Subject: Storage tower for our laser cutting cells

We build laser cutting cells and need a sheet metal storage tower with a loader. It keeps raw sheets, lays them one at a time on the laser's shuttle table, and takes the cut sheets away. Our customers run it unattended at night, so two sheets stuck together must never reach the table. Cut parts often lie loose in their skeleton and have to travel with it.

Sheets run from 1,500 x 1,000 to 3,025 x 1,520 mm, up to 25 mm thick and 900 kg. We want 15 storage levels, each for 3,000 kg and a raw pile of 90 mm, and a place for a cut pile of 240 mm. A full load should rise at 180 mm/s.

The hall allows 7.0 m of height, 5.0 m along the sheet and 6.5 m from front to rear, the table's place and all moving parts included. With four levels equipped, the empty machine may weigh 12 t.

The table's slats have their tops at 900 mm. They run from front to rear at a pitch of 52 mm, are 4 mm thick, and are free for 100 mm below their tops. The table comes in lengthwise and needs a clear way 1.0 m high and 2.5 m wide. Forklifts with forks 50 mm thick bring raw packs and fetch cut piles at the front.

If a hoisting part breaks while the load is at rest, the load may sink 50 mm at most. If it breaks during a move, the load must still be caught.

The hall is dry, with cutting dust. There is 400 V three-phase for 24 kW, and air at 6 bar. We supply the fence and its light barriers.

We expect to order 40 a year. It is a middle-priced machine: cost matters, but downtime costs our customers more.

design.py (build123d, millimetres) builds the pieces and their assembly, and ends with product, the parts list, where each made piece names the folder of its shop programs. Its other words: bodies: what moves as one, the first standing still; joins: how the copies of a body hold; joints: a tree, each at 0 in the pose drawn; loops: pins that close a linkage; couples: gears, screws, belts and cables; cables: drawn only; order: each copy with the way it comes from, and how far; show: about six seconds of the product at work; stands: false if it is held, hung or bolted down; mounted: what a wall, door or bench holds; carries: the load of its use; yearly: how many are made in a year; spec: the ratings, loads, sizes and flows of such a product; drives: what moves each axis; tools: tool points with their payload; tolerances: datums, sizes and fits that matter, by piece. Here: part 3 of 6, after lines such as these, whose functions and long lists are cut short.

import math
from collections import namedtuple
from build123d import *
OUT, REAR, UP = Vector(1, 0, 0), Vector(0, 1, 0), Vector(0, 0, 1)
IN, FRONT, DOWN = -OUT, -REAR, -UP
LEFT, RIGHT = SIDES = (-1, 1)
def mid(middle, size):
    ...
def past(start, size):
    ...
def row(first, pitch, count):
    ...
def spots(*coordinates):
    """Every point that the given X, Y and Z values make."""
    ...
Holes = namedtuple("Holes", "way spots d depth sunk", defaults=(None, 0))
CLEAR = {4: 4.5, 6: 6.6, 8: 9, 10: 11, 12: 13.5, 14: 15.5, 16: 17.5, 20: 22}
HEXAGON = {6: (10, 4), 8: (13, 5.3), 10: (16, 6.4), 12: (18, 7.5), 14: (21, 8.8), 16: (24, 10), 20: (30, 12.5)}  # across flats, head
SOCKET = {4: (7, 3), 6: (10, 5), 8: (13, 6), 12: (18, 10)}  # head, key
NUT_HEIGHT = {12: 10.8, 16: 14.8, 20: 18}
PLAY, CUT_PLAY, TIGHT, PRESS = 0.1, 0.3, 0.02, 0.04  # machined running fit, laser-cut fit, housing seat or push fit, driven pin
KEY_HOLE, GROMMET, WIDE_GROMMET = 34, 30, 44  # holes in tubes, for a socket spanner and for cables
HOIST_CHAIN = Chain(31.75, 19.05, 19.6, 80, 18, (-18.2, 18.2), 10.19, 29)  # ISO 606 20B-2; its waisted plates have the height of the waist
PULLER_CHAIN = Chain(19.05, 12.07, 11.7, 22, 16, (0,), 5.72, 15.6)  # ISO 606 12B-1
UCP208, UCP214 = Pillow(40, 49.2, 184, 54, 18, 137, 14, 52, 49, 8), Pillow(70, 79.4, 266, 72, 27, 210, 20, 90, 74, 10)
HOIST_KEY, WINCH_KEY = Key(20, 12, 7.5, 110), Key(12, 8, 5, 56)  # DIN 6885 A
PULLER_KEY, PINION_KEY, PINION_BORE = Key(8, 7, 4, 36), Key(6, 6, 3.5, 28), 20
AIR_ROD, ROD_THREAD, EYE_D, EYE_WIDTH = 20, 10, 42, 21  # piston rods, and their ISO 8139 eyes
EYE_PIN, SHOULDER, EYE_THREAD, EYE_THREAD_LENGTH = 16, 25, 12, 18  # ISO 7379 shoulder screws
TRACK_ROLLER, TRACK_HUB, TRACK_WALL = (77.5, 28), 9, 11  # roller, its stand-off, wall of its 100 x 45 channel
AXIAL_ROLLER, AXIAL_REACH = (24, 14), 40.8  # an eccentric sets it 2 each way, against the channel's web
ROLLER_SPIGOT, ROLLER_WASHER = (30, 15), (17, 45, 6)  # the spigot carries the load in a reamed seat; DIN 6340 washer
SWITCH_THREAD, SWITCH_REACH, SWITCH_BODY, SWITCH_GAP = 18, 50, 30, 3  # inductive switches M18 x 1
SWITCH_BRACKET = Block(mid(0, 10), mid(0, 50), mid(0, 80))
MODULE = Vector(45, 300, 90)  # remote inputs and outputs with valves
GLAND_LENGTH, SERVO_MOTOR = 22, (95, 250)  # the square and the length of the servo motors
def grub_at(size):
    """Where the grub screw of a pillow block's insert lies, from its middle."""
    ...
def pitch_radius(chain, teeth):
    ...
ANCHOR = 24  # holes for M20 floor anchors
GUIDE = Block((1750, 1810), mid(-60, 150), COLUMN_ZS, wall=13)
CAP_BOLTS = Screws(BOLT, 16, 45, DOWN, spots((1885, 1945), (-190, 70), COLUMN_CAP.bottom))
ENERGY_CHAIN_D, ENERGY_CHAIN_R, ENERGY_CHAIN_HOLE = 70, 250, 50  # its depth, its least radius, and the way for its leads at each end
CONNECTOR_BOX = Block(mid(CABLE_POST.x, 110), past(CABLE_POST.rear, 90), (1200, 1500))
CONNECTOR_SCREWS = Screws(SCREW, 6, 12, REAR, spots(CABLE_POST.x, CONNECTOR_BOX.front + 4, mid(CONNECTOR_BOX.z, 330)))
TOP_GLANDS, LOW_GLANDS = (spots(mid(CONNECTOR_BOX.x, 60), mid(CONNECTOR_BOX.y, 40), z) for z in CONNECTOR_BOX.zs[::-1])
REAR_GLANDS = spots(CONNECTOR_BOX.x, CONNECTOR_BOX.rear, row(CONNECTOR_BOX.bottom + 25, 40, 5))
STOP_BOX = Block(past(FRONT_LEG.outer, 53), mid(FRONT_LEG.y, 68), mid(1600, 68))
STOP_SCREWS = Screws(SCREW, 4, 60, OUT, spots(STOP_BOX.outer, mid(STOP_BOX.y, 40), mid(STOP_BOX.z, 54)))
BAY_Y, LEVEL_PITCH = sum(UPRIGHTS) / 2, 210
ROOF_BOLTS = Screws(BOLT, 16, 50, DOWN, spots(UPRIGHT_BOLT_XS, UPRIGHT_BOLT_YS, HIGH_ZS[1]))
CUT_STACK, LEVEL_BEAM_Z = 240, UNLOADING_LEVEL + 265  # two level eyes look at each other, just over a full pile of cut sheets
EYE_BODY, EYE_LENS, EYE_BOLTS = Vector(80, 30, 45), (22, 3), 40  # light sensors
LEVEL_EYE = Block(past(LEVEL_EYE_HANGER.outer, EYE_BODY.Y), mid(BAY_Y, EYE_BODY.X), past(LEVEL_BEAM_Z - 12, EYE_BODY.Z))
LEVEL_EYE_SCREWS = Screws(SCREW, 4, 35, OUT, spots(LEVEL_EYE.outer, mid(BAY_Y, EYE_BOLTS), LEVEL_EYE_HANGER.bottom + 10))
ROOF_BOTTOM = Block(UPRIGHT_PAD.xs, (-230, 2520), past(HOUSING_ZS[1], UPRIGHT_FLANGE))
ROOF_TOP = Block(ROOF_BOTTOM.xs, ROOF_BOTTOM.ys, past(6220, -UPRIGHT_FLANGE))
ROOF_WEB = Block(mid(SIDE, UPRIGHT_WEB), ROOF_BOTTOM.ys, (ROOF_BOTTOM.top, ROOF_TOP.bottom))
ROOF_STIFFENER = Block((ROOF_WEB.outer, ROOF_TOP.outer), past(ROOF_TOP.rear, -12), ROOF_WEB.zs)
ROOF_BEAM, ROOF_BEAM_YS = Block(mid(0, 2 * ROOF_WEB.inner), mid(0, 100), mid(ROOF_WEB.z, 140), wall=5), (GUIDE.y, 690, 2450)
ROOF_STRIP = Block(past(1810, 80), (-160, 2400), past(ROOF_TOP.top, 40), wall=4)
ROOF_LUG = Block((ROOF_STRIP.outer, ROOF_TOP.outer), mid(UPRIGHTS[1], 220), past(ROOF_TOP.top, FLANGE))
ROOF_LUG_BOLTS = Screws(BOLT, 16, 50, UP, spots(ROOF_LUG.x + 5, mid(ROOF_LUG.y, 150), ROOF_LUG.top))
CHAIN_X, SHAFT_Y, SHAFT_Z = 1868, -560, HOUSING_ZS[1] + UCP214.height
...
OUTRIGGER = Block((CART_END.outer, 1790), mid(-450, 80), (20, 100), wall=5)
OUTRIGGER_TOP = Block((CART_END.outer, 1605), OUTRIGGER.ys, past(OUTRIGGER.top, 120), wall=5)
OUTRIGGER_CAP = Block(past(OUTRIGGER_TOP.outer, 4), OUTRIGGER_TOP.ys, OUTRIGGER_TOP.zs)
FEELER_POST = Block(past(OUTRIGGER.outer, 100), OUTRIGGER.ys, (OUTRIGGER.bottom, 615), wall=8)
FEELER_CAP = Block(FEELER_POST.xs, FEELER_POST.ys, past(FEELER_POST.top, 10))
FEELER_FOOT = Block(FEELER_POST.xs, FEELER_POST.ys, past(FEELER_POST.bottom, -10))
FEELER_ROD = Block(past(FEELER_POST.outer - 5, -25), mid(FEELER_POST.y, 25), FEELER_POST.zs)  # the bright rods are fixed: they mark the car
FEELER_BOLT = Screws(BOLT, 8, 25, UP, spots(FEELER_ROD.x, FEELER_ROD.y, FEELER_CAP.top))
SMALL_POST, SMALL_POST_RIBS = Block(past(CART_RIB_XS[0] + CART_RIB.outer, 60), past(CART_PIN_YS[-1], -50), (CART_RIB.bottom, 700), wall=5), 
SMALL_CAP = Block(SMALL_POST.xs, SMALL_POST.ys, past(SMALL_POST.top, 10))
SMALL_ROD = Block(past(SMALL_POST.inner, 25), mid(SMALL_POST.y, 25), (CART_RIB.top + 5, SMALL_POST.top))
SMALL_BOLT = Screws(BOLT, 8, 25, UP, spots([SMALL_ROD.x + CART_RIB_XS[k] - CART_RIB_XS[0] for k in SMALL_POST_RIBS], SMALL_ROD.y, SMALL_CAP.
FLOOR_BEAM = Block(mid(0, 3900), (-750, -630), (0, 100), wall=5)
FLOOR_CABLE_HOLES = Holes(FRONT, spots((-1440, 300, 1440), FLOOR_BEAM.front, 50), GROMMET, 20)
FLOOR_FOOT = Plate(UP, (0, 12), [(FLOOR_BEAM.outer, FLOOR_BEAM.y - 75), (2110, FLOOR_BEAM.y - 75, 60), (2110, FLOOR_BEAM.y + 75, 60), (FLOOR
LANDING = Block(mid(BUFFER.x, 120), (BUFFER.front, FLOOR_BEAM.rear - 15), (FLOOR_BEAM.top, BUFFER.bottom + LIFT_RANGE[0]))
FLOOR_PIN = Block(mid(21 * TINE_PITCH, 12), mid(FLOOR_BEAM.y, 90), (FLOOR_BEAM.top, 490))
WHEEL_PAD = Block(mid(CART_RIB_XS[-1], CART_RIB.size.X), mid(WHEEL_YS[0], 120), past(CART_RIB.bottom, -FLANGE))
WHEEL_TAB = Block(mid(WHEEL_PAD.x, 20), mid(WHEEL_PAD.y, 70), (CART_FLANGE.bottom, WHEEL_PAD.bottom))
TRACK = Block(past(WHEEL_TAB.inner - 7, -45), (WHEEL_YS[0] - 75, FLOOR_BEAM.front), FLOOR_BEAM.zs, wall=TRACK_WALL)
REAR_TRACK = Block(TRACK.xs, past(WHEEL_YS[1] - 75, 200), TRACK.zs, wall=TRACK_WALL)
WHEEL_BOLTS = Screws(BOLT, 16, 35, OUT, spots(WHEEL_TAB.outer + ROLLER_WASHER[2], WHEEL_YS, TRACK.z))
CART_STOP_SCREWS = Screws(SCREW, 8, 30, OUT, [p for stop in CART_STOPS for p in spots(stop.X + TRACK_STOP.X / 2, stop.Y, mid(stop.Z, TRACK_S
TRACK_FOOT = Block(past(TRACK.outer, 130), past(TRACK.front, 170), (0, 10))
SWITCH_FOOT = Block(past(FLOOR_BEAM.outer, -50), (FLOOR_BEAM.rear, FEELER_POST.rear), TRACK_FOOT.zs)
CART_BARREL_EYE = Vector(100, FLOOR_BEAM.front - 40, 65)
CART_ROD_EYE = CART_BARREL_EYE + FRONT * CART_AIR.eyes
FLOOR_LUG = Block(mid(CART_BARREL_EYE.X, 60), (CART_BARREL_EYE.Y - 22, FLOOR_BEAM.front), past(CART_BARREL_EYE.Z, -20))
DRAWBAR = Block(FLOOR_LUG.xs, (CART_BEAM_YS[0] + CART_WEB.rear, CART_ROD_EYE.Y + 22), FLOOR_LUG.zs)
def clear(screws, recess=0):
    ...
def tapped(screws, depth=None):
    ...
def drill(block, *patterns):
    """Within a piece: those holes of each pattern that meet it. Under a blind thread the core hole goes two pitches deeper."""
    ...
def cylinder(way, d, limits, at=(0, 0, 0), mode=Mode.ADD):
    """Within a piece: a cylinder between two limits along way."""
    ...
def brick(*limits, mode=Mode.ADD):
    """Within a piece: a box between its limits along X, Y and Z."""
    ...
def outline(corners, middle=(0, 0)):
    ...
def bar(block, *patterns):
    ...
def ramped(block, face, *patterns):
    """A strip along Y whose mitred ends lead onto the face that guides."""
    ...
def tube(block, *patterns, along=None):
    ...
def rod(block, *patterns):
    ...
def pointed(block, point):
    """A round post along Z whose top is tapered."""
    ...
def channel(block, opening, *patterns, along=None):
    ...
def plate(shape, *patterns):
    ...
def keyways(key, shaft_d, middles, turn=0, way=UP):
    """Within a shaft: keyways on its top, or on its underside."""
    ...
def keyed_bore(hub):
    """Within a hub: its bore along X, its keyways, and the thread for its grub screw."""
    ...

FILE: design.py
def make_low_gusset():
    return plate(LOW_GUSSET, Holes(REAR, spots(BRACE_X, 0, BRACE_ZS[0]), CLEAR[BRACE_BOLTS.d]))


def make_back_stop():
    return tube(BACK_STOP, *map(clear, STOP_POST_BOLTS), *[Holes(bolts.way, bolts.spots, KEY_HOLE, BACK_STOP.size.Y / 2) for bolts in STOP_POST_BOLTS])


def make_stop_pad():
    return bar(STOP_PAD, tapped(STOP_POST_BOLTS[0]))


# Roof
def make_roof_bottom_flange():
    return bar(ROOF_BOTTOM, clear(ROOF_BOLTS))


def make_roof_top_flange():
    return bar(ROOF_TOP, clear(ROOF_LUG_BOLTS))


def make_roof_lug():
    return bar(ROOF_LUG, clear(ROOF_LUG_BOLTS))


def make_roof_web():
    return bar(ROOF_WEB)


def make_roof_stiffener():
    return bar(ROOF_STIFFENER)


def make_roof_beam():
    return tube(ROOF_BEAM)


def make_roof_strip():
    return tube(ROOF_STRIP)


def make_fascia():
    return tube(FASCIA)


def make_top_eye_hanger():
    return bar(TOP_EYE_HANGER, tapped(TOP_EYE_SCREWS))


def make_housing_floor():
    return plate(HOUSING_FLOOR, tapped(CAP_BOLTS), tapped(HOIST_PILLOW_BOLTS))


def make_housing_side():
    return plate(HOUSING_SIDE, clear(LONG_AXLE_BOLTS[0]), tapped(GEARBOX_BOLTS))


def make_housing_front():
    return bar(HOUSING_FRONT)


def make_housing_back():
    return bar(HOUSING_BACK)


def make_housing_rib():
    return plate(HOUSING_RIB)


# Hoist
def make_idler_hanger():
    return bar(IDLER_HANGER, clear(SHORT_AXLE_BOLTS[0]))


def make_long_axle():
    return rod(LONG_AXLE, *[tapped(bolts, 25) for bolts in LONG_AXLE_BOLTS])


def make_short_axle():
    return rod(SHORT_AXLE, *[tapped(bolts, 27) for bolts in SHORT_AXLE_BOLTS])


def make_idler_spacer():
    return rod(IDLER_SPACER)


def make_cross_shaft():
    with BuildPart() as shaft:
        add(rod(CROSS_SHAFT, Holes(UP, spots([side * x for side in SIDES for x in CROSS_PIN_XS], SHAFT_Y, 0), CROSS_PIN)))
        for end in (IN, OUT):
            cylinder(end, SPIGOT_SEAT, past(CROSS_SHAFT.outer, -SPIGOT_SEAT_DEPTH), mode=Mode.SUBTRACT)
            with Locations(Plane(end * (CROSS_SHAFT.outer - SPIGOT_SEAT_DEPTH), z_dir=-end)):  # the drill's point
                Cone(SPIGOT_SEAT / 2, 0, 0.3 * SPIGOT_SEAT, align=(Align.CENTER, Align.CENTER, Align.MIN), mode=Mode.SUBTRACT)
    return shaft.part


def stub_shaft(xs, key_xs):
    """Its origin lies under the chain."""
    inner, outer = (x - CHAIN_X for x in xs)
    with BuildPart() as shaft:
        cylinder(OUT, UCP214.bore, (inner + SPIGOT, outer))
        cylinder(OUT, SPIGOT_SEAT - SPIGOT_PLAY, past(inner, SPIGOT))
        ends = shaft.edges().filter_by(GeomType.CIRCLE).group_by(Axis.X)
        chamfer(ends[0] + ends[-1], 1)
        keyways(HOIST_KEY, UCP214.bore, [(x - CHAIN_X, 0) for x in key_xs])
        with Locations(*[(x - CHAIN_X, 0, 0) for x in CROSS_PIN_XS]):
            Hole(CROSS_PIN / 2)
    return shaft.part


def make_stub_shaft():
    return stub_shaft(STUB_XS, HOIST_KEY_XS[:1])


def make_drive_stub_shaft():
    return stub_shaft(DRIVE_STUB_XS, HOIST_KEY_XS)


# Cassette
def make_slide_strip():
    with BuildPart() as strip:
        Box(*SLIDE_STRIP.size)
        for end in (FRONT, REAR):
            tip = end * SLIDE_STRIP.size.Y / 2 + UP * (STRIP_RISE - SLIDE_STRIP.size.Z / 2)
            split(bisect_by=Plane(tip, z_dir=DOWN + end * math.tan(math.radians(STRIP_RAMP))), keep=Keep.BOTTOM)
        drill(SLIDE_STRIP, clear(STRIP_SCREWS, STRIP_WEAR))
    return strip.part

def make_runner():
    with BuildPart() as runner:
        Box(*RUNNER.size)
        with BuildSketch():
            with Locations((DOG_SLOT.x - RUNNER.x, DOG_SLOT.y - RUNNER.y)):
                SlotOverall(DOG_SLOT.size.X, DOG_SLOT.size.Y)
        extrude(amount=RUNNER.size.Z, both=True, mode=Mode.SUBTRACT)
        drill(RUNNER, tapped(STRIP_SCREWS))
    return runner.part


def make_cassette_side():
    return tube(CASSETTE_SIDE)


def make_cassette_cap():
    return bar(CASSETTE_CAP)


def make_cassette_rib():
    return tube(CASSETTE_RIB)


def make_hook():
    return plate(HOOK)


def make_sheet():
    return bar(SHEET)


# Lift
def make_cheek():
    threads = (MEMBER_BOLTS, FRONT_BEAM_BOLTS, SIDE_GUIDE_SCREWS, COVER_SCREWS, LIFT_MODULE_SCREWS, FORK_LOCK_SCREWS, FORK_RACK_SCREWS, HOME_SWITCH, LIMIT_SWITCH)
    return plate(CHEEK, clear(ROLLER_BOLTS), FORK_LOCK_HOLE, SHACKLE_HOLES, *map(tapped, threads))


def make_member_plate():
    return bar(MEMBER_PLATE, clear(MEMBER_BOLTS))


def make_upper_member():
    return tube(UPPER_MEMBER)


def make_lower_member():
    return tube(LOWER_MEMBER, tapped(TINE_REST_BOLTS, 20))


def make_comb_pad():
    return bar(COMB_PAD)


def make_front_beam_plate():
    return plate(FRONT_BEAM_PLATE, clear(FRONT_BEAM_BOLTS), FRONT_BEAM_HOLE)


def make_front_beam():
    return tube(FRONT_BEAM)


def make_wear_strip():
    return bar(WEAR_STRIP)


def make_ledge():
    return bar(LEDGE)


def make_cassette_stop():
    return bar(CASSETTE_STOP, tapped(STOP_BOLT))


def make_side_guide():
    return ramped(SIDE_GUIDE, IN, clear(SIDE_GUIDE_SCREWS))


def make_runner_guide():
    return ramped(RUNNER_GUIDE, IN)


def make_long_flap():
    return plate(LONG_FLAP)


def make_short_flap():
    return plate(SHORT_FLAP)


def make_cover():
    return plate(COVER, clear(COVER_SCREWS))


def make_buffer_shelf():
    return bar(BUFFER_SHELF, clear(BUFFER_BOLT))


def make_buffer_gusset():
    return plate(BUFFER_GUSSET)


def make_carrier_arm():
    return bar(CARRIER_ARM, Holes(UP, [MOVING_END], ENERGY_CHAIN_HOLE), tapped(TERMINAL_SCREWS), tapped(LIFT_EARTH))


def make_cable_support():
    return plate(CABLE_SUPPORT)


def make_cable_tray():
    return bar(CABLE_TRAY)


def make_chain_spacer():
    return bar(CHAIN_SPACER, clear(HANGER_BOLTS))


def make_chain_block():
    return bar(CHAIN_BLOCK, tapped(HANGER_BOLTS, 46))


def make_hanger():
    return plate(HANGER, clear(HANGER_BOLTS), tapped(DIAMOND_SCREWS), Holes(UP, spots(HANGER.x, TIE_ROD_YS, 0), TIE_ROD, TIE_ROD_DEPTH + 4))


def make_anchor_link():
    with BuildPart() as link:
        Box(*ANCHOR_LINK.size)
        with BuildSketch():
            with Locations(*[(x, 0) for x in HOIST_CHAIN.strands]):
                RectangleRounded(HOIST_CHAIN.link + LINK_PLAY, *ANCHOR_WINDOW)
        extrude(amount=ANCHOR_LINK.size.Z, both=True, mode=Mode.SUBTRACT)
        drill(ANCHOR_LINK, ANCHOR_PINS, Holes(UP, TIE_RODS, CLEAR[TIE_ROD]))
    return link.part


def make_diamond_plate():
    return plate(DIAMOND, clear(DIAMOND_SCREWS), DIAMOND_HOLE)


def make_lock_block():
    with BuildPart() as block:
        Box(*LOCK_BLOCK.size)
        brick(mid(LOCK_X - LOCK_BLOCK.x, LOCK_PIN.size.X), mid(0, LOCK_BLOCK.size.Y), mid(0, LOCK_PIN.size.Z), mode=Mode.SUBTRACT)
        drill(LOCK_BLOCK, tapped(LOCK_SCREWS, 14))
    return block.part


def make_lock_pin():
    """Its flat underside lands on a tooth; the teeth push its sloping nose back while the lift rises."""
    side, length = LOCK_PIN.size.X - PLAY, LOCK_PIN.size.Y
    with BuildPart() as pin:
        Box(side, length, side)
        split(bisect_by=Plane((0, length / 2, -side / 2), z_dir=REAR.rotate(Axis.X, LOCK_RAMP)), keep=Keep.BOTTOM)
        drill(LOCK_PIN, Holes(FRONT, [LOCK_PIN.at], ROD_THREAD, 19))
    return pin.part


def make_arm_post():
    return rod(ARM_POST)


def make_arm_lug():
    return plate(ARM_LUG, Holes(UP, [ARM_POST.at], ARM_BUSH[0]))


def make_arm_lever():
    return bar(ARM_LEVER, Holes(UP, [ARM_POST.at], ARM_POST.size.X), Holes(UP, [ARM_POST.at + OUT * ARM_LEVER_R], EYE_THREAD))


def make_arm_bracket():
    return bar(ARM_BRACKET, Holes(UP, [ARM_BARREL_EYE], EYE_THREAD))


def make_arm_flag():
    return plate(ARM_FLAG)


def make_arm_tip():
    return rod(ARM_TIP)


# Puller
def make_puller_bar():
    return bar(PULLER_BAR, clear(TAIL_BOLTS), tapped(BEARING_PLATE_BOLTS), *[tapped(screws, 15) for screws in GUIDE_SCREWS])


def make_standoff():
    return bar(STANDOFF)


def make_chain_guide():
    holes = clear(GUIDE_SCREWS[0])
    with BuildPart() as guide:
        Box(*CHAIN_GUIDE.size)
        brick(mid(0, GROOVE), mid(0, CHAIN_GUIDE.size.Y), past(GROOVE_Z - CHAIN_GUIDE.z, PULLER_CHAIN.height), mode=Mode.SUBTRACT)
        drill(CHAIN_GUIDE, holes._replace(spots=[spot for spot in holes.spots if spot.Y not in GUIDE_SLOT_YS]))
        for width, depth, taper in ((holes.d, CHAIN_GUIDE.size.Z, 0), (holes.sunk, (holes.sunk - holes.d) / 2, 45)):
            with BuildSketch(Plane.XY.offset(GROOVE_Z - CHAIN_GUIDE.z)):
                with Locations(*[(0, y - CHAIN_GUIDE.y) for y in GUIDE_SLOT_YS]):
                    SlotCenterToCenter(2 * GUIDE_SHIFT, width, rotation=90)
            extrude(amount=-depth, taper=taper, mode=Mode.SUBTRACT)
    return guide.part


def make_bearing_spacer():
    return bar(BEARING_SPACER, clear(BEARING_PLATE_BOLTS))


def make_bearing_plate():
    return plate(BEARING_PLATE, clear(BEARING_PLATE_BOLTS), Holes(OUT, [PULLER_SHAFT.at], BEARING[1] - TIGHT))


def make_tail_plate():
    with BuildPart() as piece:
        Box(*TAIL_PLATE.size)
        with BuildSketch(Plane.YZ):
            with Locations(*[(bolt.Y - TAIL_PLATE.y, 0) for bolt in TAIL_BOLTS.spots]):
                SlotCenterToCenter(2 * TAKE_UP, CLEAR[TAIL_BOLTS.d])
        extrude(amount=TAIL_PLATE.size.X, both=True, mode=Mode.SUBTRACT)
        drill(TAIL_PLATE, TAIL_PIN)
    return piece.part


def make_gear_block():
    return bar(GEAR_BLOCK)


def make_gear_ring():
    return plate(GEAR_RING, clear(PULLER_GEAR_BOLTS), Holes(OUT, [PULLER_SHAFT.at], 56))


def make_puller_shaft():
    inner, outer = mid(0, PULLER_SHAFT.size.X)
    with BuildPart() as shaft:
        cylinder(OUT, PULLER_SHAFT.size.Y, (inner + BEARING_PLATE.size.X, outer))
        cylinder(OUT, JOURNAL, past(inner, BEARING_PLATE.size.X))
        ends = shaft.edges().filter_by(GeomType.CIRCLE).group_by(Axis.X)
        chamfer(ends[0] + ends[-1], 1)
        keyways(PULLER_KEY, PULLER_SHAFT.size.Y, [(x - PULLER_SHAFT.x, 0) for x in PULLER_KEY_XS])
        keyways(PULLER_KEY, PULLER_SHAFT.size.Y, [(PULLER_X - PULLER_SHAFT.x, 0)], way=DOWN)
    return shaft.part


def make_shoe():
    return channel(SHOE, DOWN, SHOE_PIN_HOLES, along=REAR)


def make_catch_link():
    with BuildPart() as link:
        Box(*CATCH_LINK.size)
        for end in SIDES:
            brick(mid(0, PULLER_CHAIN.link + LINK_PLAY), past(end * CATCH_LINK.size.Y / 2, -end * CATCH_FORK), mid(0, CATCH_LINK.size.Z), mode=Mode.SUBTRACT)
        drill(CATCH_LINK, CATCH_LINK_PINS)
    return link.part


def make_shoe_lip():
    return bar(SHOE_LIP)


def make_nose():
    return bar(NOSE, Holes(OUT, [CATCH_PIN.at], CATCH_PIN_D))


# Fork
def make_fork_channel():
    switch = HOME_SWITCH.spots[0]
    return channel(FORK_CHANNEL, IN, *[tapped(screws) for screws in FORK_STOP_SCREWS],
                   Holes(OUT, spots(0, switch.Y, mid(FORK_CHANNEL.z, 2 * (FORK_CHANNEL.z - switch.Z))), 22))


def make_track_stop():
    return bar(FORK_STOPS[0], clear(FORK_STOP_SCREWS[0]))


def make_fork_beam():
    return tube(FORK_BEAM, FORK_CABLE_HOLE, HAND_HOLES)


def make_fork_end():
    return plate(FORK_END, clear(CARRIAGE_BOLTS), CARRIAGE_DOWELS, Holes(OUT, [FORK_DRIVE], 100))


def make_carriage():
    return plate(CARRIAGE, tapped(CARRIAGE_BOLTS), CARRIAGE_DOWELS, Holes(OUT, FORK_ROLLER_BOLTS.spots, ROLLER_SPIGOT[0]), clear(FORK_DRIVE_SCREWS), FORK_LOCK_HOLE,
                 Holes(OUT, [FORK_DRIVE], 32))


def make_fork_gusset():
    return plate(FORK_GUSSET)


def make_tine():
    return tube(TINE)


def make_tine_rest():
    return plate(TINE_REST, clear(TINE_REST_BOLTS))


def make_clamp_strip():
    return bar(CLAMP_STRIP, clear(TINE_REST_BOLTS))


# Comb and vacuum frame
def make_front_bay_beam():
    return tube(FRONT_BAY_BEAM, COVERED_HOLES, BAY_BEAM_HOLES, tapped(BEAM_COVER_SCREWS, 20), tapped(ROUND_COVER_SCREWS, 20))


def make_beam_cover():
    return plate(BEAM_COVER, clear(BEAM_COVER_SCREWS))


def make_round_cover():
    with BuildPart() as cover:
        cylinder(REAR, ROUND_COVER.size.X, mid(0, ROUND_COVER.size.Y))
        drill(ROUND_COVER, clear(ROUND_COVER_SCREWS))
    return cover.part


def make_rear_bay_beam():
    return tube(REAR_BAY_BEAM)


def make_bay_pad():
    return bar(BAY_PAD, tapped(BAY_BOLTS))


def make_bay_plate():
    return bar(BAY_PLATE, clear(BAY_BOLTS))


def make_comb_beam():
    return tube(COMB_BEAM)


def make_finger():
    return plate(FINGER)


def make_comb_crank():
    return plate(COMB_CRANK, Holes(OUT, [COMB_AXLE.at], UCP208.bore + CUT_PLAY))


def make_comb_lever():
    return plate(COMB_LEVER, Holes(OUT, spots(0, 0, 0), UCP208.bore + CUT_PLAY), Holes(OUT, spots(0, 0, COMB_LEVER_R), EYE_THREAD),
                 Holes(REAR, spots(COMB_LEVER.x, 0, 0), LEVER_PIN))


def make_comb_axle():
    return rod(COMB_AXLE, Holes(REAR, spots(COMB_LEVER.x, 0, AXLE_Z), LEVER_PIN))


def make_comb_seat():
    return bar(COMB_SEAT, tapped(COMB_PILLOW_BOLTS))


def make_comb_bracket():
    return bar(COMB_BRACKET, Holes(OUT, [COMB_BARREL_EYE], EYE_THREAD))


def make_comb_bracket_foot():
    return bar(COMB_BRACKET_FOOT)


def make_winch_seat():
    return bar(WINCH_SEAT, tapped(WINCH_PILLOW_BOLTS))


def make_winch_flange():
    return plate(WINCH_FLANGE, clear(WINCH_GEAR_BOLTS))


def winch_shaft(block, key_ys):
    with BuildPart() as shaft:
        cylinder(REAR, block.size.X, mid(0, block.size.Y))
        keyways(WINCH_KEY, block.size.X, [(0, y - block.y) for y in key_ys], 90)
    return shaft.part


def make_driven_shaft():
    return winch_shaft(DRIVEN_SHAFT, WINCH_KEY_YS + WINCH_GEAR_KEY_YS)


def make_winch_shaft():
    return winch_shaft(WINCH_SHAFT, WINCH_KEY_YS)


def make_drum():
    with BuildPart() as drum:
        cylinder(OUT, DRUM_D, mid(0, DRUM_WIDTH))
        for side in SIDES:
            cylinder(OUT, DRUM_RIM, past(side * DRUM_FACE, -side * DRUM_CHEEK))
        cylinder(OUT, DRUM_HUB.d, DRUM_HUB.xs)
        keyed_bore(DRUM_HUB)
        for side in SIDES:
            cylinder(OUT, ROPE + 1, past(side * DRUM_FACE, -side * DRUM_CHEEK), (0, 0, ROPE_R + 2), Mode.SUBTRACT)  # a rope's swaged end lies behind it
    return drum.part

def make_vacuum_beam():
    return tube(VACUUM_BEAM, DOCK_HOLE, VACUUM_BEAM_HOLES, clear(CUP_BAR_BOLTS[1]), Holes(REAR, CUP_BAR_BOLTS[1].spots, BOLT_SLEEVE.size.X + 0.5, 20))


def make_bolt_sleeve():
    return rod(BOLT_SLEEVE)


def make_dock_pin():
    return pointed(DOCK_PIN, DOCK_POINT)


def make_vacuum_cap():
    return bar(VACUUM_CAP)


def make_peel_bracket():
    return bar(PEEL_BRACKET, tapped(PEEL_SCREWS), Holes(UP, [PEEL_AT], AIR_ROD + 2), Holes(UP, [PROBE_AT], CLEAR[16]))


def make_ejector_plate():
    return bar(EJECTOR_PLATE, tapped(EJECTOR_SCREWS))


def make_hose_bridge():
    return tube(HOSE_BRIDGE)


def make_bar_end():
    return bar(BAR_END, tapped(CUP_BAR_BOLTS[0]))


def make_cup_bar():
    return tube(CUP_BAR, Holes(UP, spots(CUP_BAR.x, CUP_YS, 0), CLEAR[16]))


def make_rope_pad():
    return bar(ROPE_PAD, Holes(UP, spots(ROPE_PAD.x, EYE_YS[:2], 0), EYE_BOLT))


# Cassette slide
def make_front_shelf():
    return plate(FRONT_SHELF, tapped(BED_BOLTS))


def make_rear_shelf():
    return plate(REAR_SHELF, tapped(BED_BOLTS))


def make_shim():
    return bar(SHIM, Holes(UP, spots(BED_BOLTS.spots[0].X, SHIM.y, 0), CLEAR[BED_BOLTS.d]))


def make_rail_bed():
    return bar(RAIL_BED, clear(BED_BOLTS), tapped(PROFILE_RAIL_SCREWS), tapped(SLIDE_STOP_SCREWS), clear(SLIDE_GEAR_BOLTS), Holes(UP, [SLIDE_GEAR_AT], SLIDE_WORM.sleeve + 3))


def make_slide_dog():
    return bar(SLIDE_DOG, clear(DOG_BOLTS))


def make_dog_plate():
    return bar(DOG_PLATE, clear(DOG_BOLTS), tapped(DOG_SCREWS), Holes(UP, [DOG_AT], AIR_ROD + 2 * PLAY))


def make_slide_stop():
    return bar(SLIDE_STOP, clear(SLIDE_STOP_SCREWS))


def make_slide_spacer():
    return bar(SLIDE_SPACER, clear(SLIDE_GEAR_BOLTS), Holes(UP, [SLIDE_GEAR_AT], SLIDE_WORM.sleeve + 3))


def make_right_slide_bar():
    return bar(SLIDE_BAR, clear(RAIL_BLOCK_SCREWS), tapped(SLIDE_RACK_SCREWS, 16), tapped(DOG_BOLTS))


def make_left_slide_bar():
    with BuildPart() as piece:
        add(make_right_slide_bar())
        mirror(about=Plane.YZ, mode=Mode.REPLACE)
    return piece.part


# Cart
def make_cart_rib():
    return tube(CART_RIB)


def make_cart_rib_cap():
    return bar(CART_RIB_CAP)


def make_cart_pin():
    return bar(CART_PIN)


def make_wide_pin():
    return bar(WIDE_PIN)


def make_thin_pin():
    return rod(THIN_PIN)


def make_cart_flange():
    return bar(CART_FLANGE)


def make_cart_web():
    return plate(CART_WEB)


def make_long_cart_top():
    return bar(CART_TOPS[0])


def make_short_cart_top():
    return bar(CART_TOPS[1])


def make_middle_cart_top():
    return bar(CART_TOPS[2])


def make_cart_end():
    return bar(CART_END)


def make_guard():
    return tube(GUARD, *[Holes(UP, spots([x + post.x for x in CART_RIB_XS], post.y, 0), post.size.X + 1) for post in (LOCATING_POST, THIN_PIN)])


def make_guard_cap():
    return bar(GUARD_CAP)


def make_guard_stay():
    return bar(GUARD_STAY)


def make_locating_post():
    return pointed(LOCATING_POST, LOCATING_POINT)


def make_outrigger():
    return tube(OUTRIGGER)


def make_outrigger_top():
    return tube(OUTRIGGER_TOP)


def make_outrigger_cap():
    return bar(OUTRIGGER_CAP)


def make_feeler_post():
    return channel(FEELER_POST, OUT)


def make_feeler_cap():
    return bar(FEELER_CAP, clear(FEELER_BOLT))


def make_feeler_foot():
    return bar(FEELER_FOOT)


def make_feeler_rod():
    return rod(FEELER_ROD, tapped(FEELER_BOLT, 19))


def make_switch_bracket():
    return bar(SWITCH_BRACKET, Holes(OUT, [SWITCH_BRACKET.at], SWITCH_THREAD))


def make_small_post():
    return channel(SMALL_POST, IN)


def make_small_cap():
    return bar(SMALL_CAP, clear(SMALL_BOLT))


def make_small_rod():
    return rod(SMALL_ROD, tapped(SMALL_BOLT, 19))


def make_floor_beam():
    return tube(FLOOR_BEAM, FLOOR_CABLE_HOLES)


def make_floor_foot():
    return plate(FLOOR_FOOT, Holes(UP, spots(FLOOR_FOOT.outer - 60, FLOOR_FOOT.y, 0), ANCHOR))


def make_landing():
    return bar(LANDING)


def make_floor_pin():
    return bar(FLOOR_PIN)


def make_wheel_pad():
    return bar(WHEEL_PAD)


def make_wheel_tab():
    return bar(WHEEL_TAB, Holes(OUT, WHEEL_BOLTS.spots, ROLLER_SPIGOT[0]))


def make_track():
    return channel(TRACK, OUT, tapped(CART_STOP_SCREWS))


def make_rear_track():
    return channel(REAR_TRACK, OUT)


def make_switch_foot():
    return bar(SWITCH_FOOT)


def make_track_foot():
    return bar(TRACK_FOOT, Holes(UP, spots(TRACK_FOOT.outer - 30, TRACK_FOOT.rear - 28, 0), ANCHOR))


def make_floor_lug():
    return bar(FLOOR_LUG, Holes(UP, [CART_BARREL_EYE], EYE_THREAD))


def make_drawbar():
    return bar(DRAWBAR, Holes(UP, [CART_ROD_EYE], EYE_THREAD))


# Bought: fasteners
def shank(d, length):
    """Within a screw: its shank, with the chamfer at the tip."""
    cylinder(DOWN, d, (0, length - 0.6))
    with Locations((0, 0, 0.3 - length)):
        Cone(d / 2 - 0.6, d / 2, 0.6)


def hexagon(across, start, height, mode=Mode.ADD):
    with BuildSketch(Plane.XY.offset(start)) as sketch:
        RegularPolygon(across / 2, 6, major_radius=False)
    extrude(sketch.sketch, height, mode=mode)


def make_bolt(d, length):
    with BuildPart() as bolt:
        hexagon(HEXAGON[d][0], 0, HEXAGON[d][1])
        shank(d, length)
    return bolt.part


def make_screw(d, length):
    with BuildPart() as screw:
        cylinder(UP, SOCKET[d][0], (0, d))
        hexagon(SOCKET[d][1], d, -0.55 * d, Mode.SUBTRACT)
        shank(d, length)
    return screw.part


def make_sunk_screw(d, length):
    with BuildPart() as screw:
        Cone(d / 2, 1.12 * d, 0.62 * d, align=(Align.CENTER, Align.CENTER, Align.MAX))
        shank(d, length)
        hexagon(SOCKET[d][1] - max(1, d // 6), 0, -0.42 * d, Mode.SUBTRACT)
    return screw.part


def make_grub_screw(d, length):
    with BuildPart() as screw:
        shank(d, length)
        hexagon(d / 2, 0, -length / 2, Mode.SUBTRACT)
    return screw.part


def make_shaft_collar():
    with BuildPart() as collar:
        cylinder(UP, ARM_COLLAR.size.X, mid(0, ARM_COLLAR.size.Z))
        Hole((ARM_POST.size.X + TIGHT) / 2)
        cylinder(OUT, COLLAR_GRUB[0], (0, ARM_COLLAR.size.X), mode=Mode.SUBTRACT)
    return collar.part


def make_nut(d):
    with BuildPart() as nut:
        hexagon(HEXAGON[d][0], 0, NUT_HEIGHT[d])
        Hole(d / 2)
    return nut.part


def grooved_pin(d, length, grooved):
    """It is driven in along +Z. The ridges of its grooves are drawn as a band"""
    with BuildPart() as pin:
        cylinder(UP, d, (0, length))
        chamfer(pin.edges().filter_by(GeomType.CIRCLE), d / 10)
        cylinder(UP, d + PRESS, (d / 8, grooved - d / 8))
    return pin.part


def dowel(d, length):
    with BuildPart() as pin:
        cylinder(UP, d, (0, length))
        chamfer(pin.edges().filter_by(GeomType.CIRCLE), d / 10)
    return pin.part


def chain_pin(chain):
    with BuildPart() as pin:
        cylinder(UP, chain.pin, (0, chain.width))
        chamfer(pin.edges().filter_by(GeomType.CIRCLE), 0.5)
    return pin.part


def make_tie_rod():
    with BuildPart() as stud:
        shank(TIE_ROD, TIE_ROD_LENGTH)
    return stud.part


def parallel_key(key):
    """Its origin lies on the shaft's surface."""
    with BuildPart() as piece:
        with BuildSketch(Plane.XY.offset(-key.depth)):
            SlotOverall(key.length, key.width)
        extrude(amount=key.height)
    return piece.part


def make_shoulder_screw():
    with BuildPart() as screw:
        cylinder(UP, 24, past(SHOULDER, 11))
        hexagon(8, SHOULDER + 11, -6, Mode.SUBTRACT)
        cylinder(UP, EYE_PIN, (0, SHOULDER))
        shank(EYE_THREAD, EYE_THREAD_LENGTH)
    return screw.part


def make_eye_bolt():
    with BuildPart() as bolt:
        shank(EYE_BOLT, 27)
        cylinder(UP, 35, (0, 5.4))
        with Locations((0, 0, 8.7)):
            Cone(17, 4, 6.6)
        with Locations(Location((0, 0, 30.5), (90, 0, 0))):
            Torus(24.5, 7)
    return bolt.part


def ring(bore, d, width):
    with BuildPart() as piece:
        cylinder(UP, d, (0, width))
        Hole(bore / 2)
    return piece.part


# Bought: bearings, guides and chains. What turns is built along X, about its axis.
def pillow_block(size):
    hub = size.height - 1
    with BuildPart() as block:
        with BuildSketch(Plane.XY.offset(-size.height)):
            RectangleRounded(size.width, size.length, 0.3 * size.width)
        extrude(amount=size.foot)
        with BuildSketch(Plane.YZ):
            Circle(hub)
            Polygon((-1.1 * hub, -hub), (1.1 * hub, -hub), (hub, 0), (-hub, 0), align=None)
        extrude(amount=size.width / 4, both=True)
        cylinder(UP, 7, (0, hub + 6))  # grease nipple
        cylinder(OUT, size.ring + PLAY, mid(0, size.width), mode=Mode.SUBTRACT)
        with Locations(*spots(0, mid(0, size.bolts), 0)):
            Hole(CLEAR[size.thread] / 2 + 1)
    return block.part


def pillow_insert(size):
    with BuildPart() as insert:
        cylinder(OUT, size.ring, mid(0, size.insert))
        cylinder(OUT, size.bore + TIGHT, mid(0, size.insert), mode=Mode.SUBTRACT)
        cylinder(DOWN, size.grub, (0, size.ring / 2), grub_at(size), Mode.SUBTRACT)
    return insert.part


def make_guide_roller():
    """Rollers and idlers turn on their own ball bearings; each is drawn as one piece"""
    face, web = ROLLER_FLANGE.size.X / 2, GUIDE.outer - GUIDE.wall - ROLLER_FLANGE.x - AXIAL_PLAY
    with BuildPart() as roller:
        cylinder(OUT, ROLLER_D, (face + 8, web - 5))
        chamfer(roller.edges().filter_by(GeomType.CIRCLE), 3)
        Box(*ROLLER_FLANGE.size)
        cylinder(OUT, 60, (face, web - 3))
        cylinder(REAR, 40, mid(0, 24), (web - 20, 0, 0))  # the axial roller
        drill(ROLLER_FLANGE, tapped(ROLLER_BOLTS))
    return roller.part


def make_track_roller():
    with BuildPart() as roller:
        cylinder(OUT, TRACK_ROLLER[0], past(TRACK_HUB, TRACK_ROLLER[1]))
        chamfer(roller.edges().filter_by(GeomType.CIRCLE), 2)
        cylinder(OUT, 45, (0, TRACK_HUB))
        cylinder(IN, ROLLER_SPIGOT[0] - TIGHT, (0, ROLLER_SPIGOT[1]))
        cylinder(UP, AXIAL_ROLLER[0], mid(0, AXIAL_ROLLER[1]), (AXIAL_REACH - AXIAL_ROLLER[0] / 2, 0, 0))
        cylinder(OUT, FORK_ROLLER_BOLTS.d, past(-ROLLER_SPIGOT[1], 30), mode=Mode.SUBTRACT)
    return roller.part


def make_arm_bush():
    """Its origin lies under its flange."""
    with BuildPart() as bush:
        cylinder(UP, ARM_BUSH_FLANGE[0], (0, ARM_BUSH_FLANGE[1]))
        cylinder(UP, ARM_BUSH[0] + PRESS, past(ARM_BUSH_FLANGE[1], -ARM_BUSH[1]))
        Hole((ARM_POST.size.X + ARM_BUSH_PLAY) / 2)
    return bush.part


def rail_section(gap):
    half, top = PROFILE_RAIL.size.X / 2 + gap, PROFILE_RAIL.size.Z / 2
    flank = [(half, -top), (half, -6 + gap), (half - 4, -2 + gap), (half - 4, 3 - gap), (half, 7 - gap), (half, top + gap)]
    return outline(flank + [(-x, z) for x, z in flank[::-1]])


def make_profile_rail():
    with BuildPart() as rail:
        extrude(Plane.XZ * rail_section(0), PROFILE_RAIL.size.Y / 2, both=True)
        with Locations(*spots(0, [p.Y - PROFILE_RAIL.y for p in PROFILE_RAIL_SCREWS.spots], PROFILE_RAIL.size.Z / 2)):
            CounterBoreHole(CLEAR[PROFILE_RAIL_SCREWS.d] / 2, 7, PROFILE_RAIL.top - PROFILE_RAIL_SCREWS.spots[0].Z)
    return rail.part


def make_rail_block():
    with BuildPart() as block:
        Box(*RAIL_BLOCK.size)
        extrude(Pos(0, 0, PROFILE_RAIL.z - RAIL_BLOCK.z) * (Plane.XZ * rail_section(PLAY / 2)), RAIL_BLOCK.size.Y, both=True, mode=Mode.SUBTRACT)
        drill(RAIL_BLOCK, tapped(RAIL_BLOCK_SCREWS, 12))
    return block.part


def sprocket(chain, teeth, hub):
    radius = pitch_radius(chain, teeth)
    with BuildPart() as wheel:
        for x in chain.strands:
            with BuildSketch(Plane.YZ.offset(x)):
                Circle(radius + 0.35 * chain.roller)
                with PolarLocations(radius, teeth):
                    Circle(0.505 * chain.roller, mode=Mode.SUBTRACT)
                    with Locations((0.35 * chain.roller, 0)):
                        Circle(0.62 * chain.roller, mode=Mode.SUBTRACT)
            extrude(amount=0.46 * chain.inside, both=True)
        cylinder(OUT, hub.d, hub.xs)
        if hub.key:
            keyed_bore(hub)
        else:
            cylinder(OUT, hub.bore + PLAY / 2, hub.xs, mode=Mode.SUBTRACT)
    return wheel.part


def roller_chain(chain, runs):
    """An endless chain in the YZ plane, from the ends of its straight runs."""
    runs, half = [[Vector(0, *end) for end in run] for run in runs], chain.width / 2
    solids = []
    for (start, end), (after, _) in zip(runs, runs[1:] + runs[:1]):
        way, length = (end - start).normalized(), (end - start).length
        links = int(length / chain.pitch) - 1
        joints = row((length - links * chain.pitch) / 2, chain.pitch, links + 1)
        edge = [(half, 0)] + [(half - 0.06 * chain.width * ((k + step) % 2), y) for k, y in enumerate(joints[:links // 2 * 2]) for step in (0, 1)] + [(half, length)]
        windows = [Wire.make_rect(chain.inside, chain.pitch - chain.roller).moved(Pos(x, y + chain.pitch / 2)) for y in joints[:-1] for x in chain.strands]
        face = Face(Wire.make_polygon(edge + [(-x, y) for x, y in edge[::-1]]), windows)
        plane = Plane(start, x_dir=OUT, z_dir=OUT.cross(way)).offset(-chain.height / 2)
        solids.append(extrude(plane * face, chain.height, dir=plane.z_dir, clean=False))
        solids.append(sweep(Plane(end, x_dir=OUT, z_dir=way) * Rectangle(chain.width, chain.height), TangentArc(end, after, tangent=way)))
    with BuildPart() as piece:
        add(solids, clean=False)
    return piece.part


def two_wheel_chain(chain, radius, length):
    return roller_chain(chain, [[(-side * length / 2, side * radius), (side * length / 2, side * radius)] for side in SIDES])


def make_hoist_chain():
    (front, rear), top = (idler.Y for idler in TOP_IDLERS), TOP_IDLERS[0].Z
    runs = [[(LIFT_STRAND, LOOP_Z), (LIFT_STRAND, SHAFT_Z)], [(front + IDLER_R, SHAFT_Z), (front + IDLER_R, LOW_IDLER.Z)],
            [(front - IDLER_R, LOW_IDLER.Z), (front - IDLER_R, top)], [(front, top + IDLER_R), (rear, top + IDLER_R)], [(RETURN_STRAND, top), (RETURN_STRAND, LOOP_Z)]]
    return roller_chain(HOIST_CHAIN, [[(y - SHAFT_Y, z - SHAFT_Z) for y, z in run] for run in runs])


def make_fork_rack():
    return bar(FORK_RACK, clear(FORK_RACK_SCREWS), Holes(IN, FORK_RACK_SCREWS.spots, 15, FORK_RACK_SCREWS.spots[0].X - FORK_RACK.inner))


def make_slide_rack():
    return bar(SLIDE_RACK, clear(SLIDE_RACK_SCREWS), Holes(DOWN, SLIDE_RACK_SCREWS.spots, 11, SLIDE_RACK_SCREWS.spots[0].Z - SLIDE_RACK.bottom))


def keyed_hub(hub):
    """A hollow shaft."""
    with BuildPart() as piece:
        cylinder(OUT, hub.d, hub.xs)
        keyed_bore(hub)
    return piece.part


def pinion(d, face, hub):
    """The teeth of pinions and racks are drawn as their pitch surfaces"""
    with BuildPart() as piece:
        cylinder(OUT, d, face)
        cylinder(OUT, hub.d, hub.xs)
        keyed_bore(hub)
    return piece.part


# Bought: drives
def make_hoist_gearbox():
    xs, low, top = mid(0, GEARBOX.size.X), GEARBOX.bottom - SHAFT_Z, GEARBOX.top - SHAFT_Z
    with BuildPart() as case:
        with BuildSketch(Plane.YZ):
            add(outline([(side * y, z, r) for side, order in ((1, 1), (-1, -1)) for y, z, r in
                         [(75, low, 15), (GEARBOX.size.Y / 2, low + 90, 30), (GEARBOX.size.Y / 2, top, 30)][::order]]))
        extrude(amount=xs[1] - 12, both=True)
        for x in (xs[0] + 12, xs[1] - 42):  # feet
            for z in (low + 95, top - 25):
                brick(past(x, 30), mid(0, GEARBOX.size.Y + 16), past(z, 25))
        cylinder(OUT, 190, xs)
        brick(past(xs[0], -20), mid(0, 350), mid(-22, 100))
        cylinder(UP, 150, (MOTOR_TOP - SHAFT_Z, low))
        cylinder(UP, 250, past(MOTOR_TOP - SHAFT_Z, 18))
        cylinder(OUT, HOIST_SLEEVE.d + PLAY, (xs[0] - 20, xs[1]), mode=Mode.SUBTRACT)
        for spot in GEARBOX_BOLTS.spots:
            cylinder(OUT, CLEAR[GEARBOX_BOLTS.d], past(xs[0], -20), (0, spot.Y - SHAFT_Y, spot.Z - SHAFT_Z), Mode.SUBTRACT)
    return case.part


def finned_motor(d, length, fins):
    """It hangs along -Z from its flange; the brake and the encoder lie under the fan cowl."""
    r, body, cowl = d / 2, -0.31 * length, -0.72 * length
    with BuildPart() as motor:
        with BuildSketch(Plane.XZ):
            add(outline([(0, 0), (0, -length), (0.94 * r, -length, 0.2 * r), (0.94 * r, cowl), (0.8 * r, cowl), (0.8 * r, body), (0.88 * r, body),
                         (0.88 * r, -0.07 * length, 0.22 * r), (0.6 * r, -0.07 * length), (0.6 * r, 0)]))
        revolve(axis=Axis.Z)
        with BuildSketch(Plane.XY.offset(cowl)):
            with PolarLocations(0.88 * r, fins):
                Rectangle(0.24 * r, 0.03 * r)
        extrude(amount=body - cowl)
        brick(mid(0, 0.9 * r), (0.7 * r, 1.5 * r), mid((body + cowl) / 2, r))  # terminal box
    return motor.part


def servo_motor(square, length):
    """It hangs along -Z from its flange, with brake and encoder."""
    with BuildPart() as motor:
        brick(mid(0, square), mid(0, square), (-length, 0))
        chamfer(motor.edges().filter_by(Axis.Z), square / 7)
        chamfer(motor.edges().group_by(Axis.Z)[0], 5)
        for x in mid(0, 0.4 * square):  # sockets for power and encoder
            cylinder(REAR, 26, (0, square / 2 + 28), (x, 0, 45 - length))
    return motor.part


def gear_case(size):
    """The worm or the hypoid pinion lies along Z in front of the wheel, with the motor's flange at its lower end."""
    xs = mid(0, size.width)
    with BuildPart() as case:
        brick(mid(0, size.barrel), mid(-size.offset, size.barrel), mid(0, 2 * size.length))
        fillet(case.edges().filter_by(Axis.Z), size.barrel / 4)
        brick(mid(0, size.barrel + 20), mid(-size.offset, size.barrel + 20), past(-size.length, 10))
        cylinder(OUT, 2 * size.radius, mid(0, size.width - 16))
        cylinder(OUT, 2 * size.radius - 8, xs)
        cylinder(OUT, size.sleeve + PLAY, xs, mode=Mode.SUBTRACT)
        for side in SIDES:
            for spot in spots(0, mid(0, 2 * size.bolts[0]), mid(0, 2 * size.bolts[1])):
                cylinder(OUT * side, size.thread, past(xs[1], -2.2 * size.thread), spot, Mode.SUBTRACT)
    return case.part


def make_puller_gearbox():
    """Each side has a ribbed cover with eight sunk screws; the barrel's end cap has four."""
    size, (head, key), cap = PULLER_GEAR, SOCKET[4], Plane((0, -PULLER_GEAR.offset, PULLER_GEAR.length))
    with BuildPart() as case:
        add(gear_case(size))
        for way in (IN, OUT):
            with BuildSketch(Plane(way * size.width / 2, x_dir=UP, z_dir=way)):
                Circle(size.sleeve - 1)
                Circle(size.sleeve / 2 + 6, mode=Mode.SUBTRACT)
                for angle in row(0, 60, 3):
                    Rectangle(2 * size.sleeve, 5, rotation=angle, mode=Mode.SUBTRACT)
                with PolarLocations(size.radius - 12, 8, start_angle=22.5):
                    Circle(head / 2 + 2)
                    Circle(head / 2, mode=Mode.SUBTRACT)
                    RegularPolygon(key / 2, 6, major_radius=False)
            extrude(amount=-4, mode=Mode.SUBTRACT)
        with BuildSketch(cap.offset(-12)):  # the cap's seam
            Rectangle(size.barrel + 2, size.barrel + 2)
            RectangleRounded(size.barrel - 3, size.barrel - 3, size.barrel / 4, mode=Mode.SUBTRACT)
        extrude(amount=1.5, mode=Mode.SUBTRACT)
        with BuildSketch(cap):
            with GridLocations(size.barrel - 30, size.barrel - 30, 2, 2):
                Circle(SOCKET[6][0] / 2)
                RegularPolygon(SOCKET[6][1] / 2, 6, major_radius=False, mode=Mode.SUBTRACT)
        extrude(amount=6)
    return case.part


def output_shaft(d, start, seat_xs):
    """A gearmotor's shaft with its key."""
    with BuildPart() as shaft:
        cylinder(OUT, d, (start, seat_xs[0]))
        cylinder(OUT, PINION_BORE, seat_xs)
        brick(mid(sum(seat_xs) / 2, PINION_KEY.length), mid(0, PINION_KEY.width), past(PINION_BORE / 2 - PINION_KEY.depth, PINION_KEY.height))
    return shaft.part


def make_fork_gearmotor():
    with BuildPart() as drive:
        brick((-FORK_MOTOR_LENGTH, -110), mid(0, 80), mid(0, 80))
        chamfer(drive.edges().filter_by(Axis.X), 12)
        cylinder(IN, FORK_SOCKET[0], past(FORK_MOTOR_LENGTH, FORK_SOCKET[1]), (0, 0, FORK_CABLE_HOLE.spots[0].Z - FORK_DRIVE.Z))  # socket M23
        cylinder(IN, 90, (0, 110))
        cylinder(IN, 25 + PLAY, (0, 50), mode=Mode.SUBTRACT)
        for spot in FORK_DRIVE_SCREWS.spots:
            cylinder(IN, FORK_DRIVE_SCREWS.d, (0, 14), (0, spot.Y - FORK_DRIVE.Y, spot.Z - FORK_DRIVE.Z), Mode.SUBTRACT)
    return drive.part

def air_eye(y):
    """Within a cylinder's barrel or rod: an eye for a shoulder screw."""
    cylinder(UP, EYE_D, mid(0, EYE_WIDTH), (0, y, 0))
    cylinder(UP, EYE_PIN + PLAY / 2, mid(0, EYE_WIDTH), (0, y, 0), Mode.SUBTRACT)


def air_barrel(size):
    """It points along -Y from its eye."""
    ys, side = past(-30, -size.body), mid(0, size.square)
    with BuildPart() as barrel:
        brick(side, ys, side)
        fillet(barrel.edges().filter_by(Axis.Y), 8)
        for x, z in ((1, 0), (-1, 0), (0, 1), (0, -1)):  # flutes for the switches, between the end caps
            brick(mid(x * side[1], 8 if x else side[1]), (ys[0] - 35, ys[1] + 35), mid(z * side[1], 8 if z else side[1]), mode=Mode.SUBTRACT)
        cylinder(REAR, 40, past(ys[1], -20))
        brick(mid(0, 26), (ys[0], 0), mid(0, EYE_WIDTH - 4))
        air_eye(0)
        cylinder(REAR, AIR_ROD + PLAY, (ys[1] - 20, ys[0] - 30), mode=Mode.SUBTRACT)
    return barrel.part


def air_rod(size):
    with BuildPart() as piston_rod:
        cylinder(FRONT, AIR_ROD, (65 + size.out, size.eyes - 70))
        brick(mid(0, 27), past(70 - size.eyes, -30), mid(0, EYE_WIDTH - 1))
        cylinder(FRONT, EYE_WIDTH - 4, past(size.eyes, -40))
        air_eye(-size.eyes)
    return piston_rod.part


def compact_cylinder(block, screws):
    way = screws.way
    with BuildPart() as body:
        Box(*block.size)
        chamfer(body.edges().filter_by(Axis((0, 0, 0), way)), 4)
        drill(block, clear(screws), Holes(-way, [block.at], AIR_ROD + PLAY, abs(block.size.dot(way)) - 8))
    return body.part


def make_lock_rod():
    with BuildPart() as piston_rod:
        cylinder(FRONT, AIR_ROD, (0, 64))
        cylinder(REAR, ROD_THREAD, (0, 15))
    return piston_rod.part


def make_fork_lock_rod():
    with BuildPart() as piston_rod:
        cylinder(OUT, AIR_ROD, (1, 120))
        chamfer(piston_rod.edges().filter_by(GeomType.CIRCLE), 1)
    return piston_rod.part


def make_dog_rod():
    with BuildPart() as piston_rod:
        cylinder(UP, AIR_ROD, (0, DOG_CYLINDER.top - 9 - DOG_AT.Z))
        chamfer(piston_rod.edges().filter_by(GeomType.CIRCLE).sort_by(Axis.Z)[0], 3)
    return piston_rod.part


def make_peel_rod():
    with BuildPart() as piston_rod:
        cylinder(UP, AIR_ROD, (0, PEEL_CYLINDER.top - PEEL_STROKE - 9 - PEEL_AT.Z))
        cylinder(DOWN, ROD_THREAD, (0, 15))
    return piston_rod.part


# Bought: fittings and electrics
def make_buffer():
    with BuildPart() as buffer:
        cylinder(UP, BUFFER.size.X, mid(0, BUFFER.size.Z))
        chamfer(buffer.edges().filter_by(GeomType.CIRCLE), 4)
        drill(BUFFER, tapped(BUFFER_BOLT, 24))
    return buffer.part


def cable_grommet(hole):
    with BuildPart() as grommet:
        cylinder(UP, hole + 8, (0, 3))
        cylinder(DOWN, hole + 0.8, (0, 12))
        Hole(hole / 2 - 4)
    return grommet.part


def make_hand_hole_plug():
    with BuildPart() as plug:
        cylinder(UP, HAND_HOLES.d + 10, (0, 2))
        cylinder(DOWN, HAND_HOLES.d + 0.8, (0, 12))
        cylinder(DOWN, HAND_HOLES.d - 6, (0, 12), mode=Mode.SUBTRACT)
    return plug.part


def cup_line(d, reach):
    r, lip = d / 2, -reach
    return [(0, lip + 10), (r - 16, lip + 10), (r - 4, lip), (r, lip), (r - 10, lip + 18), (30, lip + 28), (14, lip + 40)]


def plunger(head, grip):
    """A cup or a sensor on its spring plunger; the origin lies on the plunger's collar."""
    with BuildPart() as piece:
        with BuildSketch(Plane.XZ):
            add(outline(head + [(14, -8), (18, -8), (18, 0), (8, 0), (8, grip + STEM), (0, grip + STEM)]))
        revolve(axis=Axis.Z)
    return piece.part


def make_suction_cup():
    return plunger(cup_line(CUP_D, CUP_REACH), CUP_BAR.size.Z)


def make_sheet_sensor():
    return plunger([(0, -CUP_REACH), (21, -CUP_REACH), (21, 70 - CUP_REACH), (14, 70 - CUP_REACH)], PEEL_BRACKET.size.Z)


def make_peel_cup():
    with BuildPart() as cup:
        with BuildSketch(Plane.XZ):
            add(outline(cup_line(PEEL_CUP_D, CUP_REACH - CUP_BAR.bottom + PEEL_AT.Z) + [(14, 0), (0, 0)]))
        revolve(axis=Axis.Z)
        Hole(ROD_THREAD / 2, 19)
    return cup.part


def make_valve_module():
    with BuildPart() as module:
        Box(*MODULE)
        with Locations(*spots(MODULE.X / 2, row(-110, 20, 7), 0)):
            Box(4, 2, MODULE.Z, mode=Mode.SUBTRACT)
        for y in row(40, 28, 4):  # M12 sockets
            cylinder(DOWN, 12, past(MODULE.Z / 2, 14), (0, y, 0))
        for y in mid(0, MODULE.Y - 24):
            cylinder(OUT, CLEAR[LIFT_MODULE_SCREWS.d], mid(0, MODULE.X), (0, y, 0), Mode.SUBTRACT)
    return module.part


def make_ejector():
    with BuildPart() as ejector:
        Box(*EJECTOR.size)
        drill(EJECTOR, clear(EJECTOR_SCREWS))
        cylinder(FRONT, 30, past(EJECTOR.size.Y / 2, 70), (-40, 0, 0))  # silencer
    return ejector.part


def glands(block, way, points, d):
    """Within a box: the glands that seal and grip its cables."""
    for point in points:
        cylinder(way, d, (0, GLAND_LENGTH), point - block.at)


def make_terminal_box():
    with BuildPart() as box:
        Box(*TERMINAL_BOX.size)
        fillet(box.edges().filter_by(Axis.Z), 5)
        drill(TERMINAL_BOX, clear(TERMINAL_SCREWS))
        glands(TERMINAL_BOX, IN, TERMINAL_GLANDS, 24)
    return box.part


def make_connector_box():
    w, depth, h = CONNECTOR_BOX.size
    with BuildPart() as box:
        Box(w, depth, h)
        fillet(box.edges().filter_by(Axis.Y), 8)
        brick(mid(0, 40), past(-depth / 2, 4), mid(0, h + 56))
        for spot in CONNECTOR_SCREWS.spots:
            cylinder(REAR, CLEAR[CONNECTOR_SCREWS.d], past(-depth / 2, 4), (0, 0, spot.Z - CONNECTOR_BOX.z), Mode.SUBTRACT)
        for z in row(-90, 90, 3):  # sockets for the cabinet's cables
            brick(past(w / 2, 24), mid(0, 44), mid(z, 74))
        for way, points in ((UP, TOP_GLANDS), (REAR, REAR_GLANDS), (DOWN, LOW_GLANDS)):
            glands(CONNECTOR_BOX, way, points, 32)
    return box.part


def make_stop_box():
    with BuildPart() as box:
        Box(*STOP_BOX.size)
        fillet(box.edges().filter_by(Axis.X), 5)
        drill(STOP_BOX, clear(STOP_SCREWS))
    return box.part


def make_stop_button():
    with BuildPart() as button:
        cylinder(OUT, 40, (20, 39))
        fillet(button.edges().filter_by(GeomType.CIRCLE).sort_by(Axis.X)[-1], 6)
        cylinder(OUT, 29.5, (0, 20))
    return button.part


def light_sensor(body, screws, lens, way):
    with BuildPart() as eye:
        Box(*body.size)
        fillet(eye.edges().filter_by(Axis((0, 0, 0), screws.way)), 5)
        cylinder(way, EYE_LENS[0], (0, EYE_LENS[1]), lens - body.at)
        drill(body, clear(screws))
    return eye.part


def make_top_eye():
    return light_sensor(TOP_EYE, TOP_EYE_SCREWS, Vector(TOP_EYE.x, TOP_EYE.y, TOP_EYE.bottom), DOWN)


def make_level_eye():
    return light_sensor(LEVEL_EYE, LEVEL_EYE_SCREWS, Vector(LEVEL_EYE.inner, BAY_Y, LEVEL_BEAM_Z), IN)


def make_reflector():
    return bar(REFLECTOR)


def make_inductive_switch():
    with BuildPart() as switch:
        cylinder(UP, SWITCH_THREAD, (-SWITCH_REACH, SWITCH_BODY))
        hexagon(24, 0, 5)
    return switch.part


def make_switch_plug():
    with BuildPart() as plug:
        cylinder(UP, 24, past(SWITCH_BODY, 26))
        chamfer(plug.edges().filter_by(GeomType.CIRCLE), 2)
    return plug.part


def make_home_switch():
    with BuildPart() as switch:
        cylinder(UP, 75, (0, 10))
        cylinder(UP, 40, (3, 10), mode=Mode.SUBTRACT)
        cylinder(DOWN, SWITCH_THREAD, (0, HOME_SWITCH.length))
    return switch.part


# Where each copy stands, what it moves with, what it is welded to, and in which order it goes in.
DARK, RED, LIGHT, GREY, BLUE = "#38393b paint", "#d8402a paint", "#b6b7b9 paint", "#85878a paint", "#3aa6cf paint"
HAND = {LEFT: "left", RIGHT: "right"}
PLACES, PAINT, BODIES, JOINS, ORDER = {}, {}, {"frame": []}, [], []


def mirrored(vector, side=LEFT):
    return Vector(side * vector.X, vector.Y, vector.Z)


def aimed(z_dir, x_dir=None):
    return Plane((0, 0, 0), x_dir=x_dir, z_dir=z_dir).location


def leaning(size, span, run):
    """The turn of a strut that crosses its gap along span and leans along run."""
    return aimed(span * size.span + run * size.run, run.cross(span))


def away(point, middle, way):
    return way * math.copysign(1, point.dot(way) - middle)
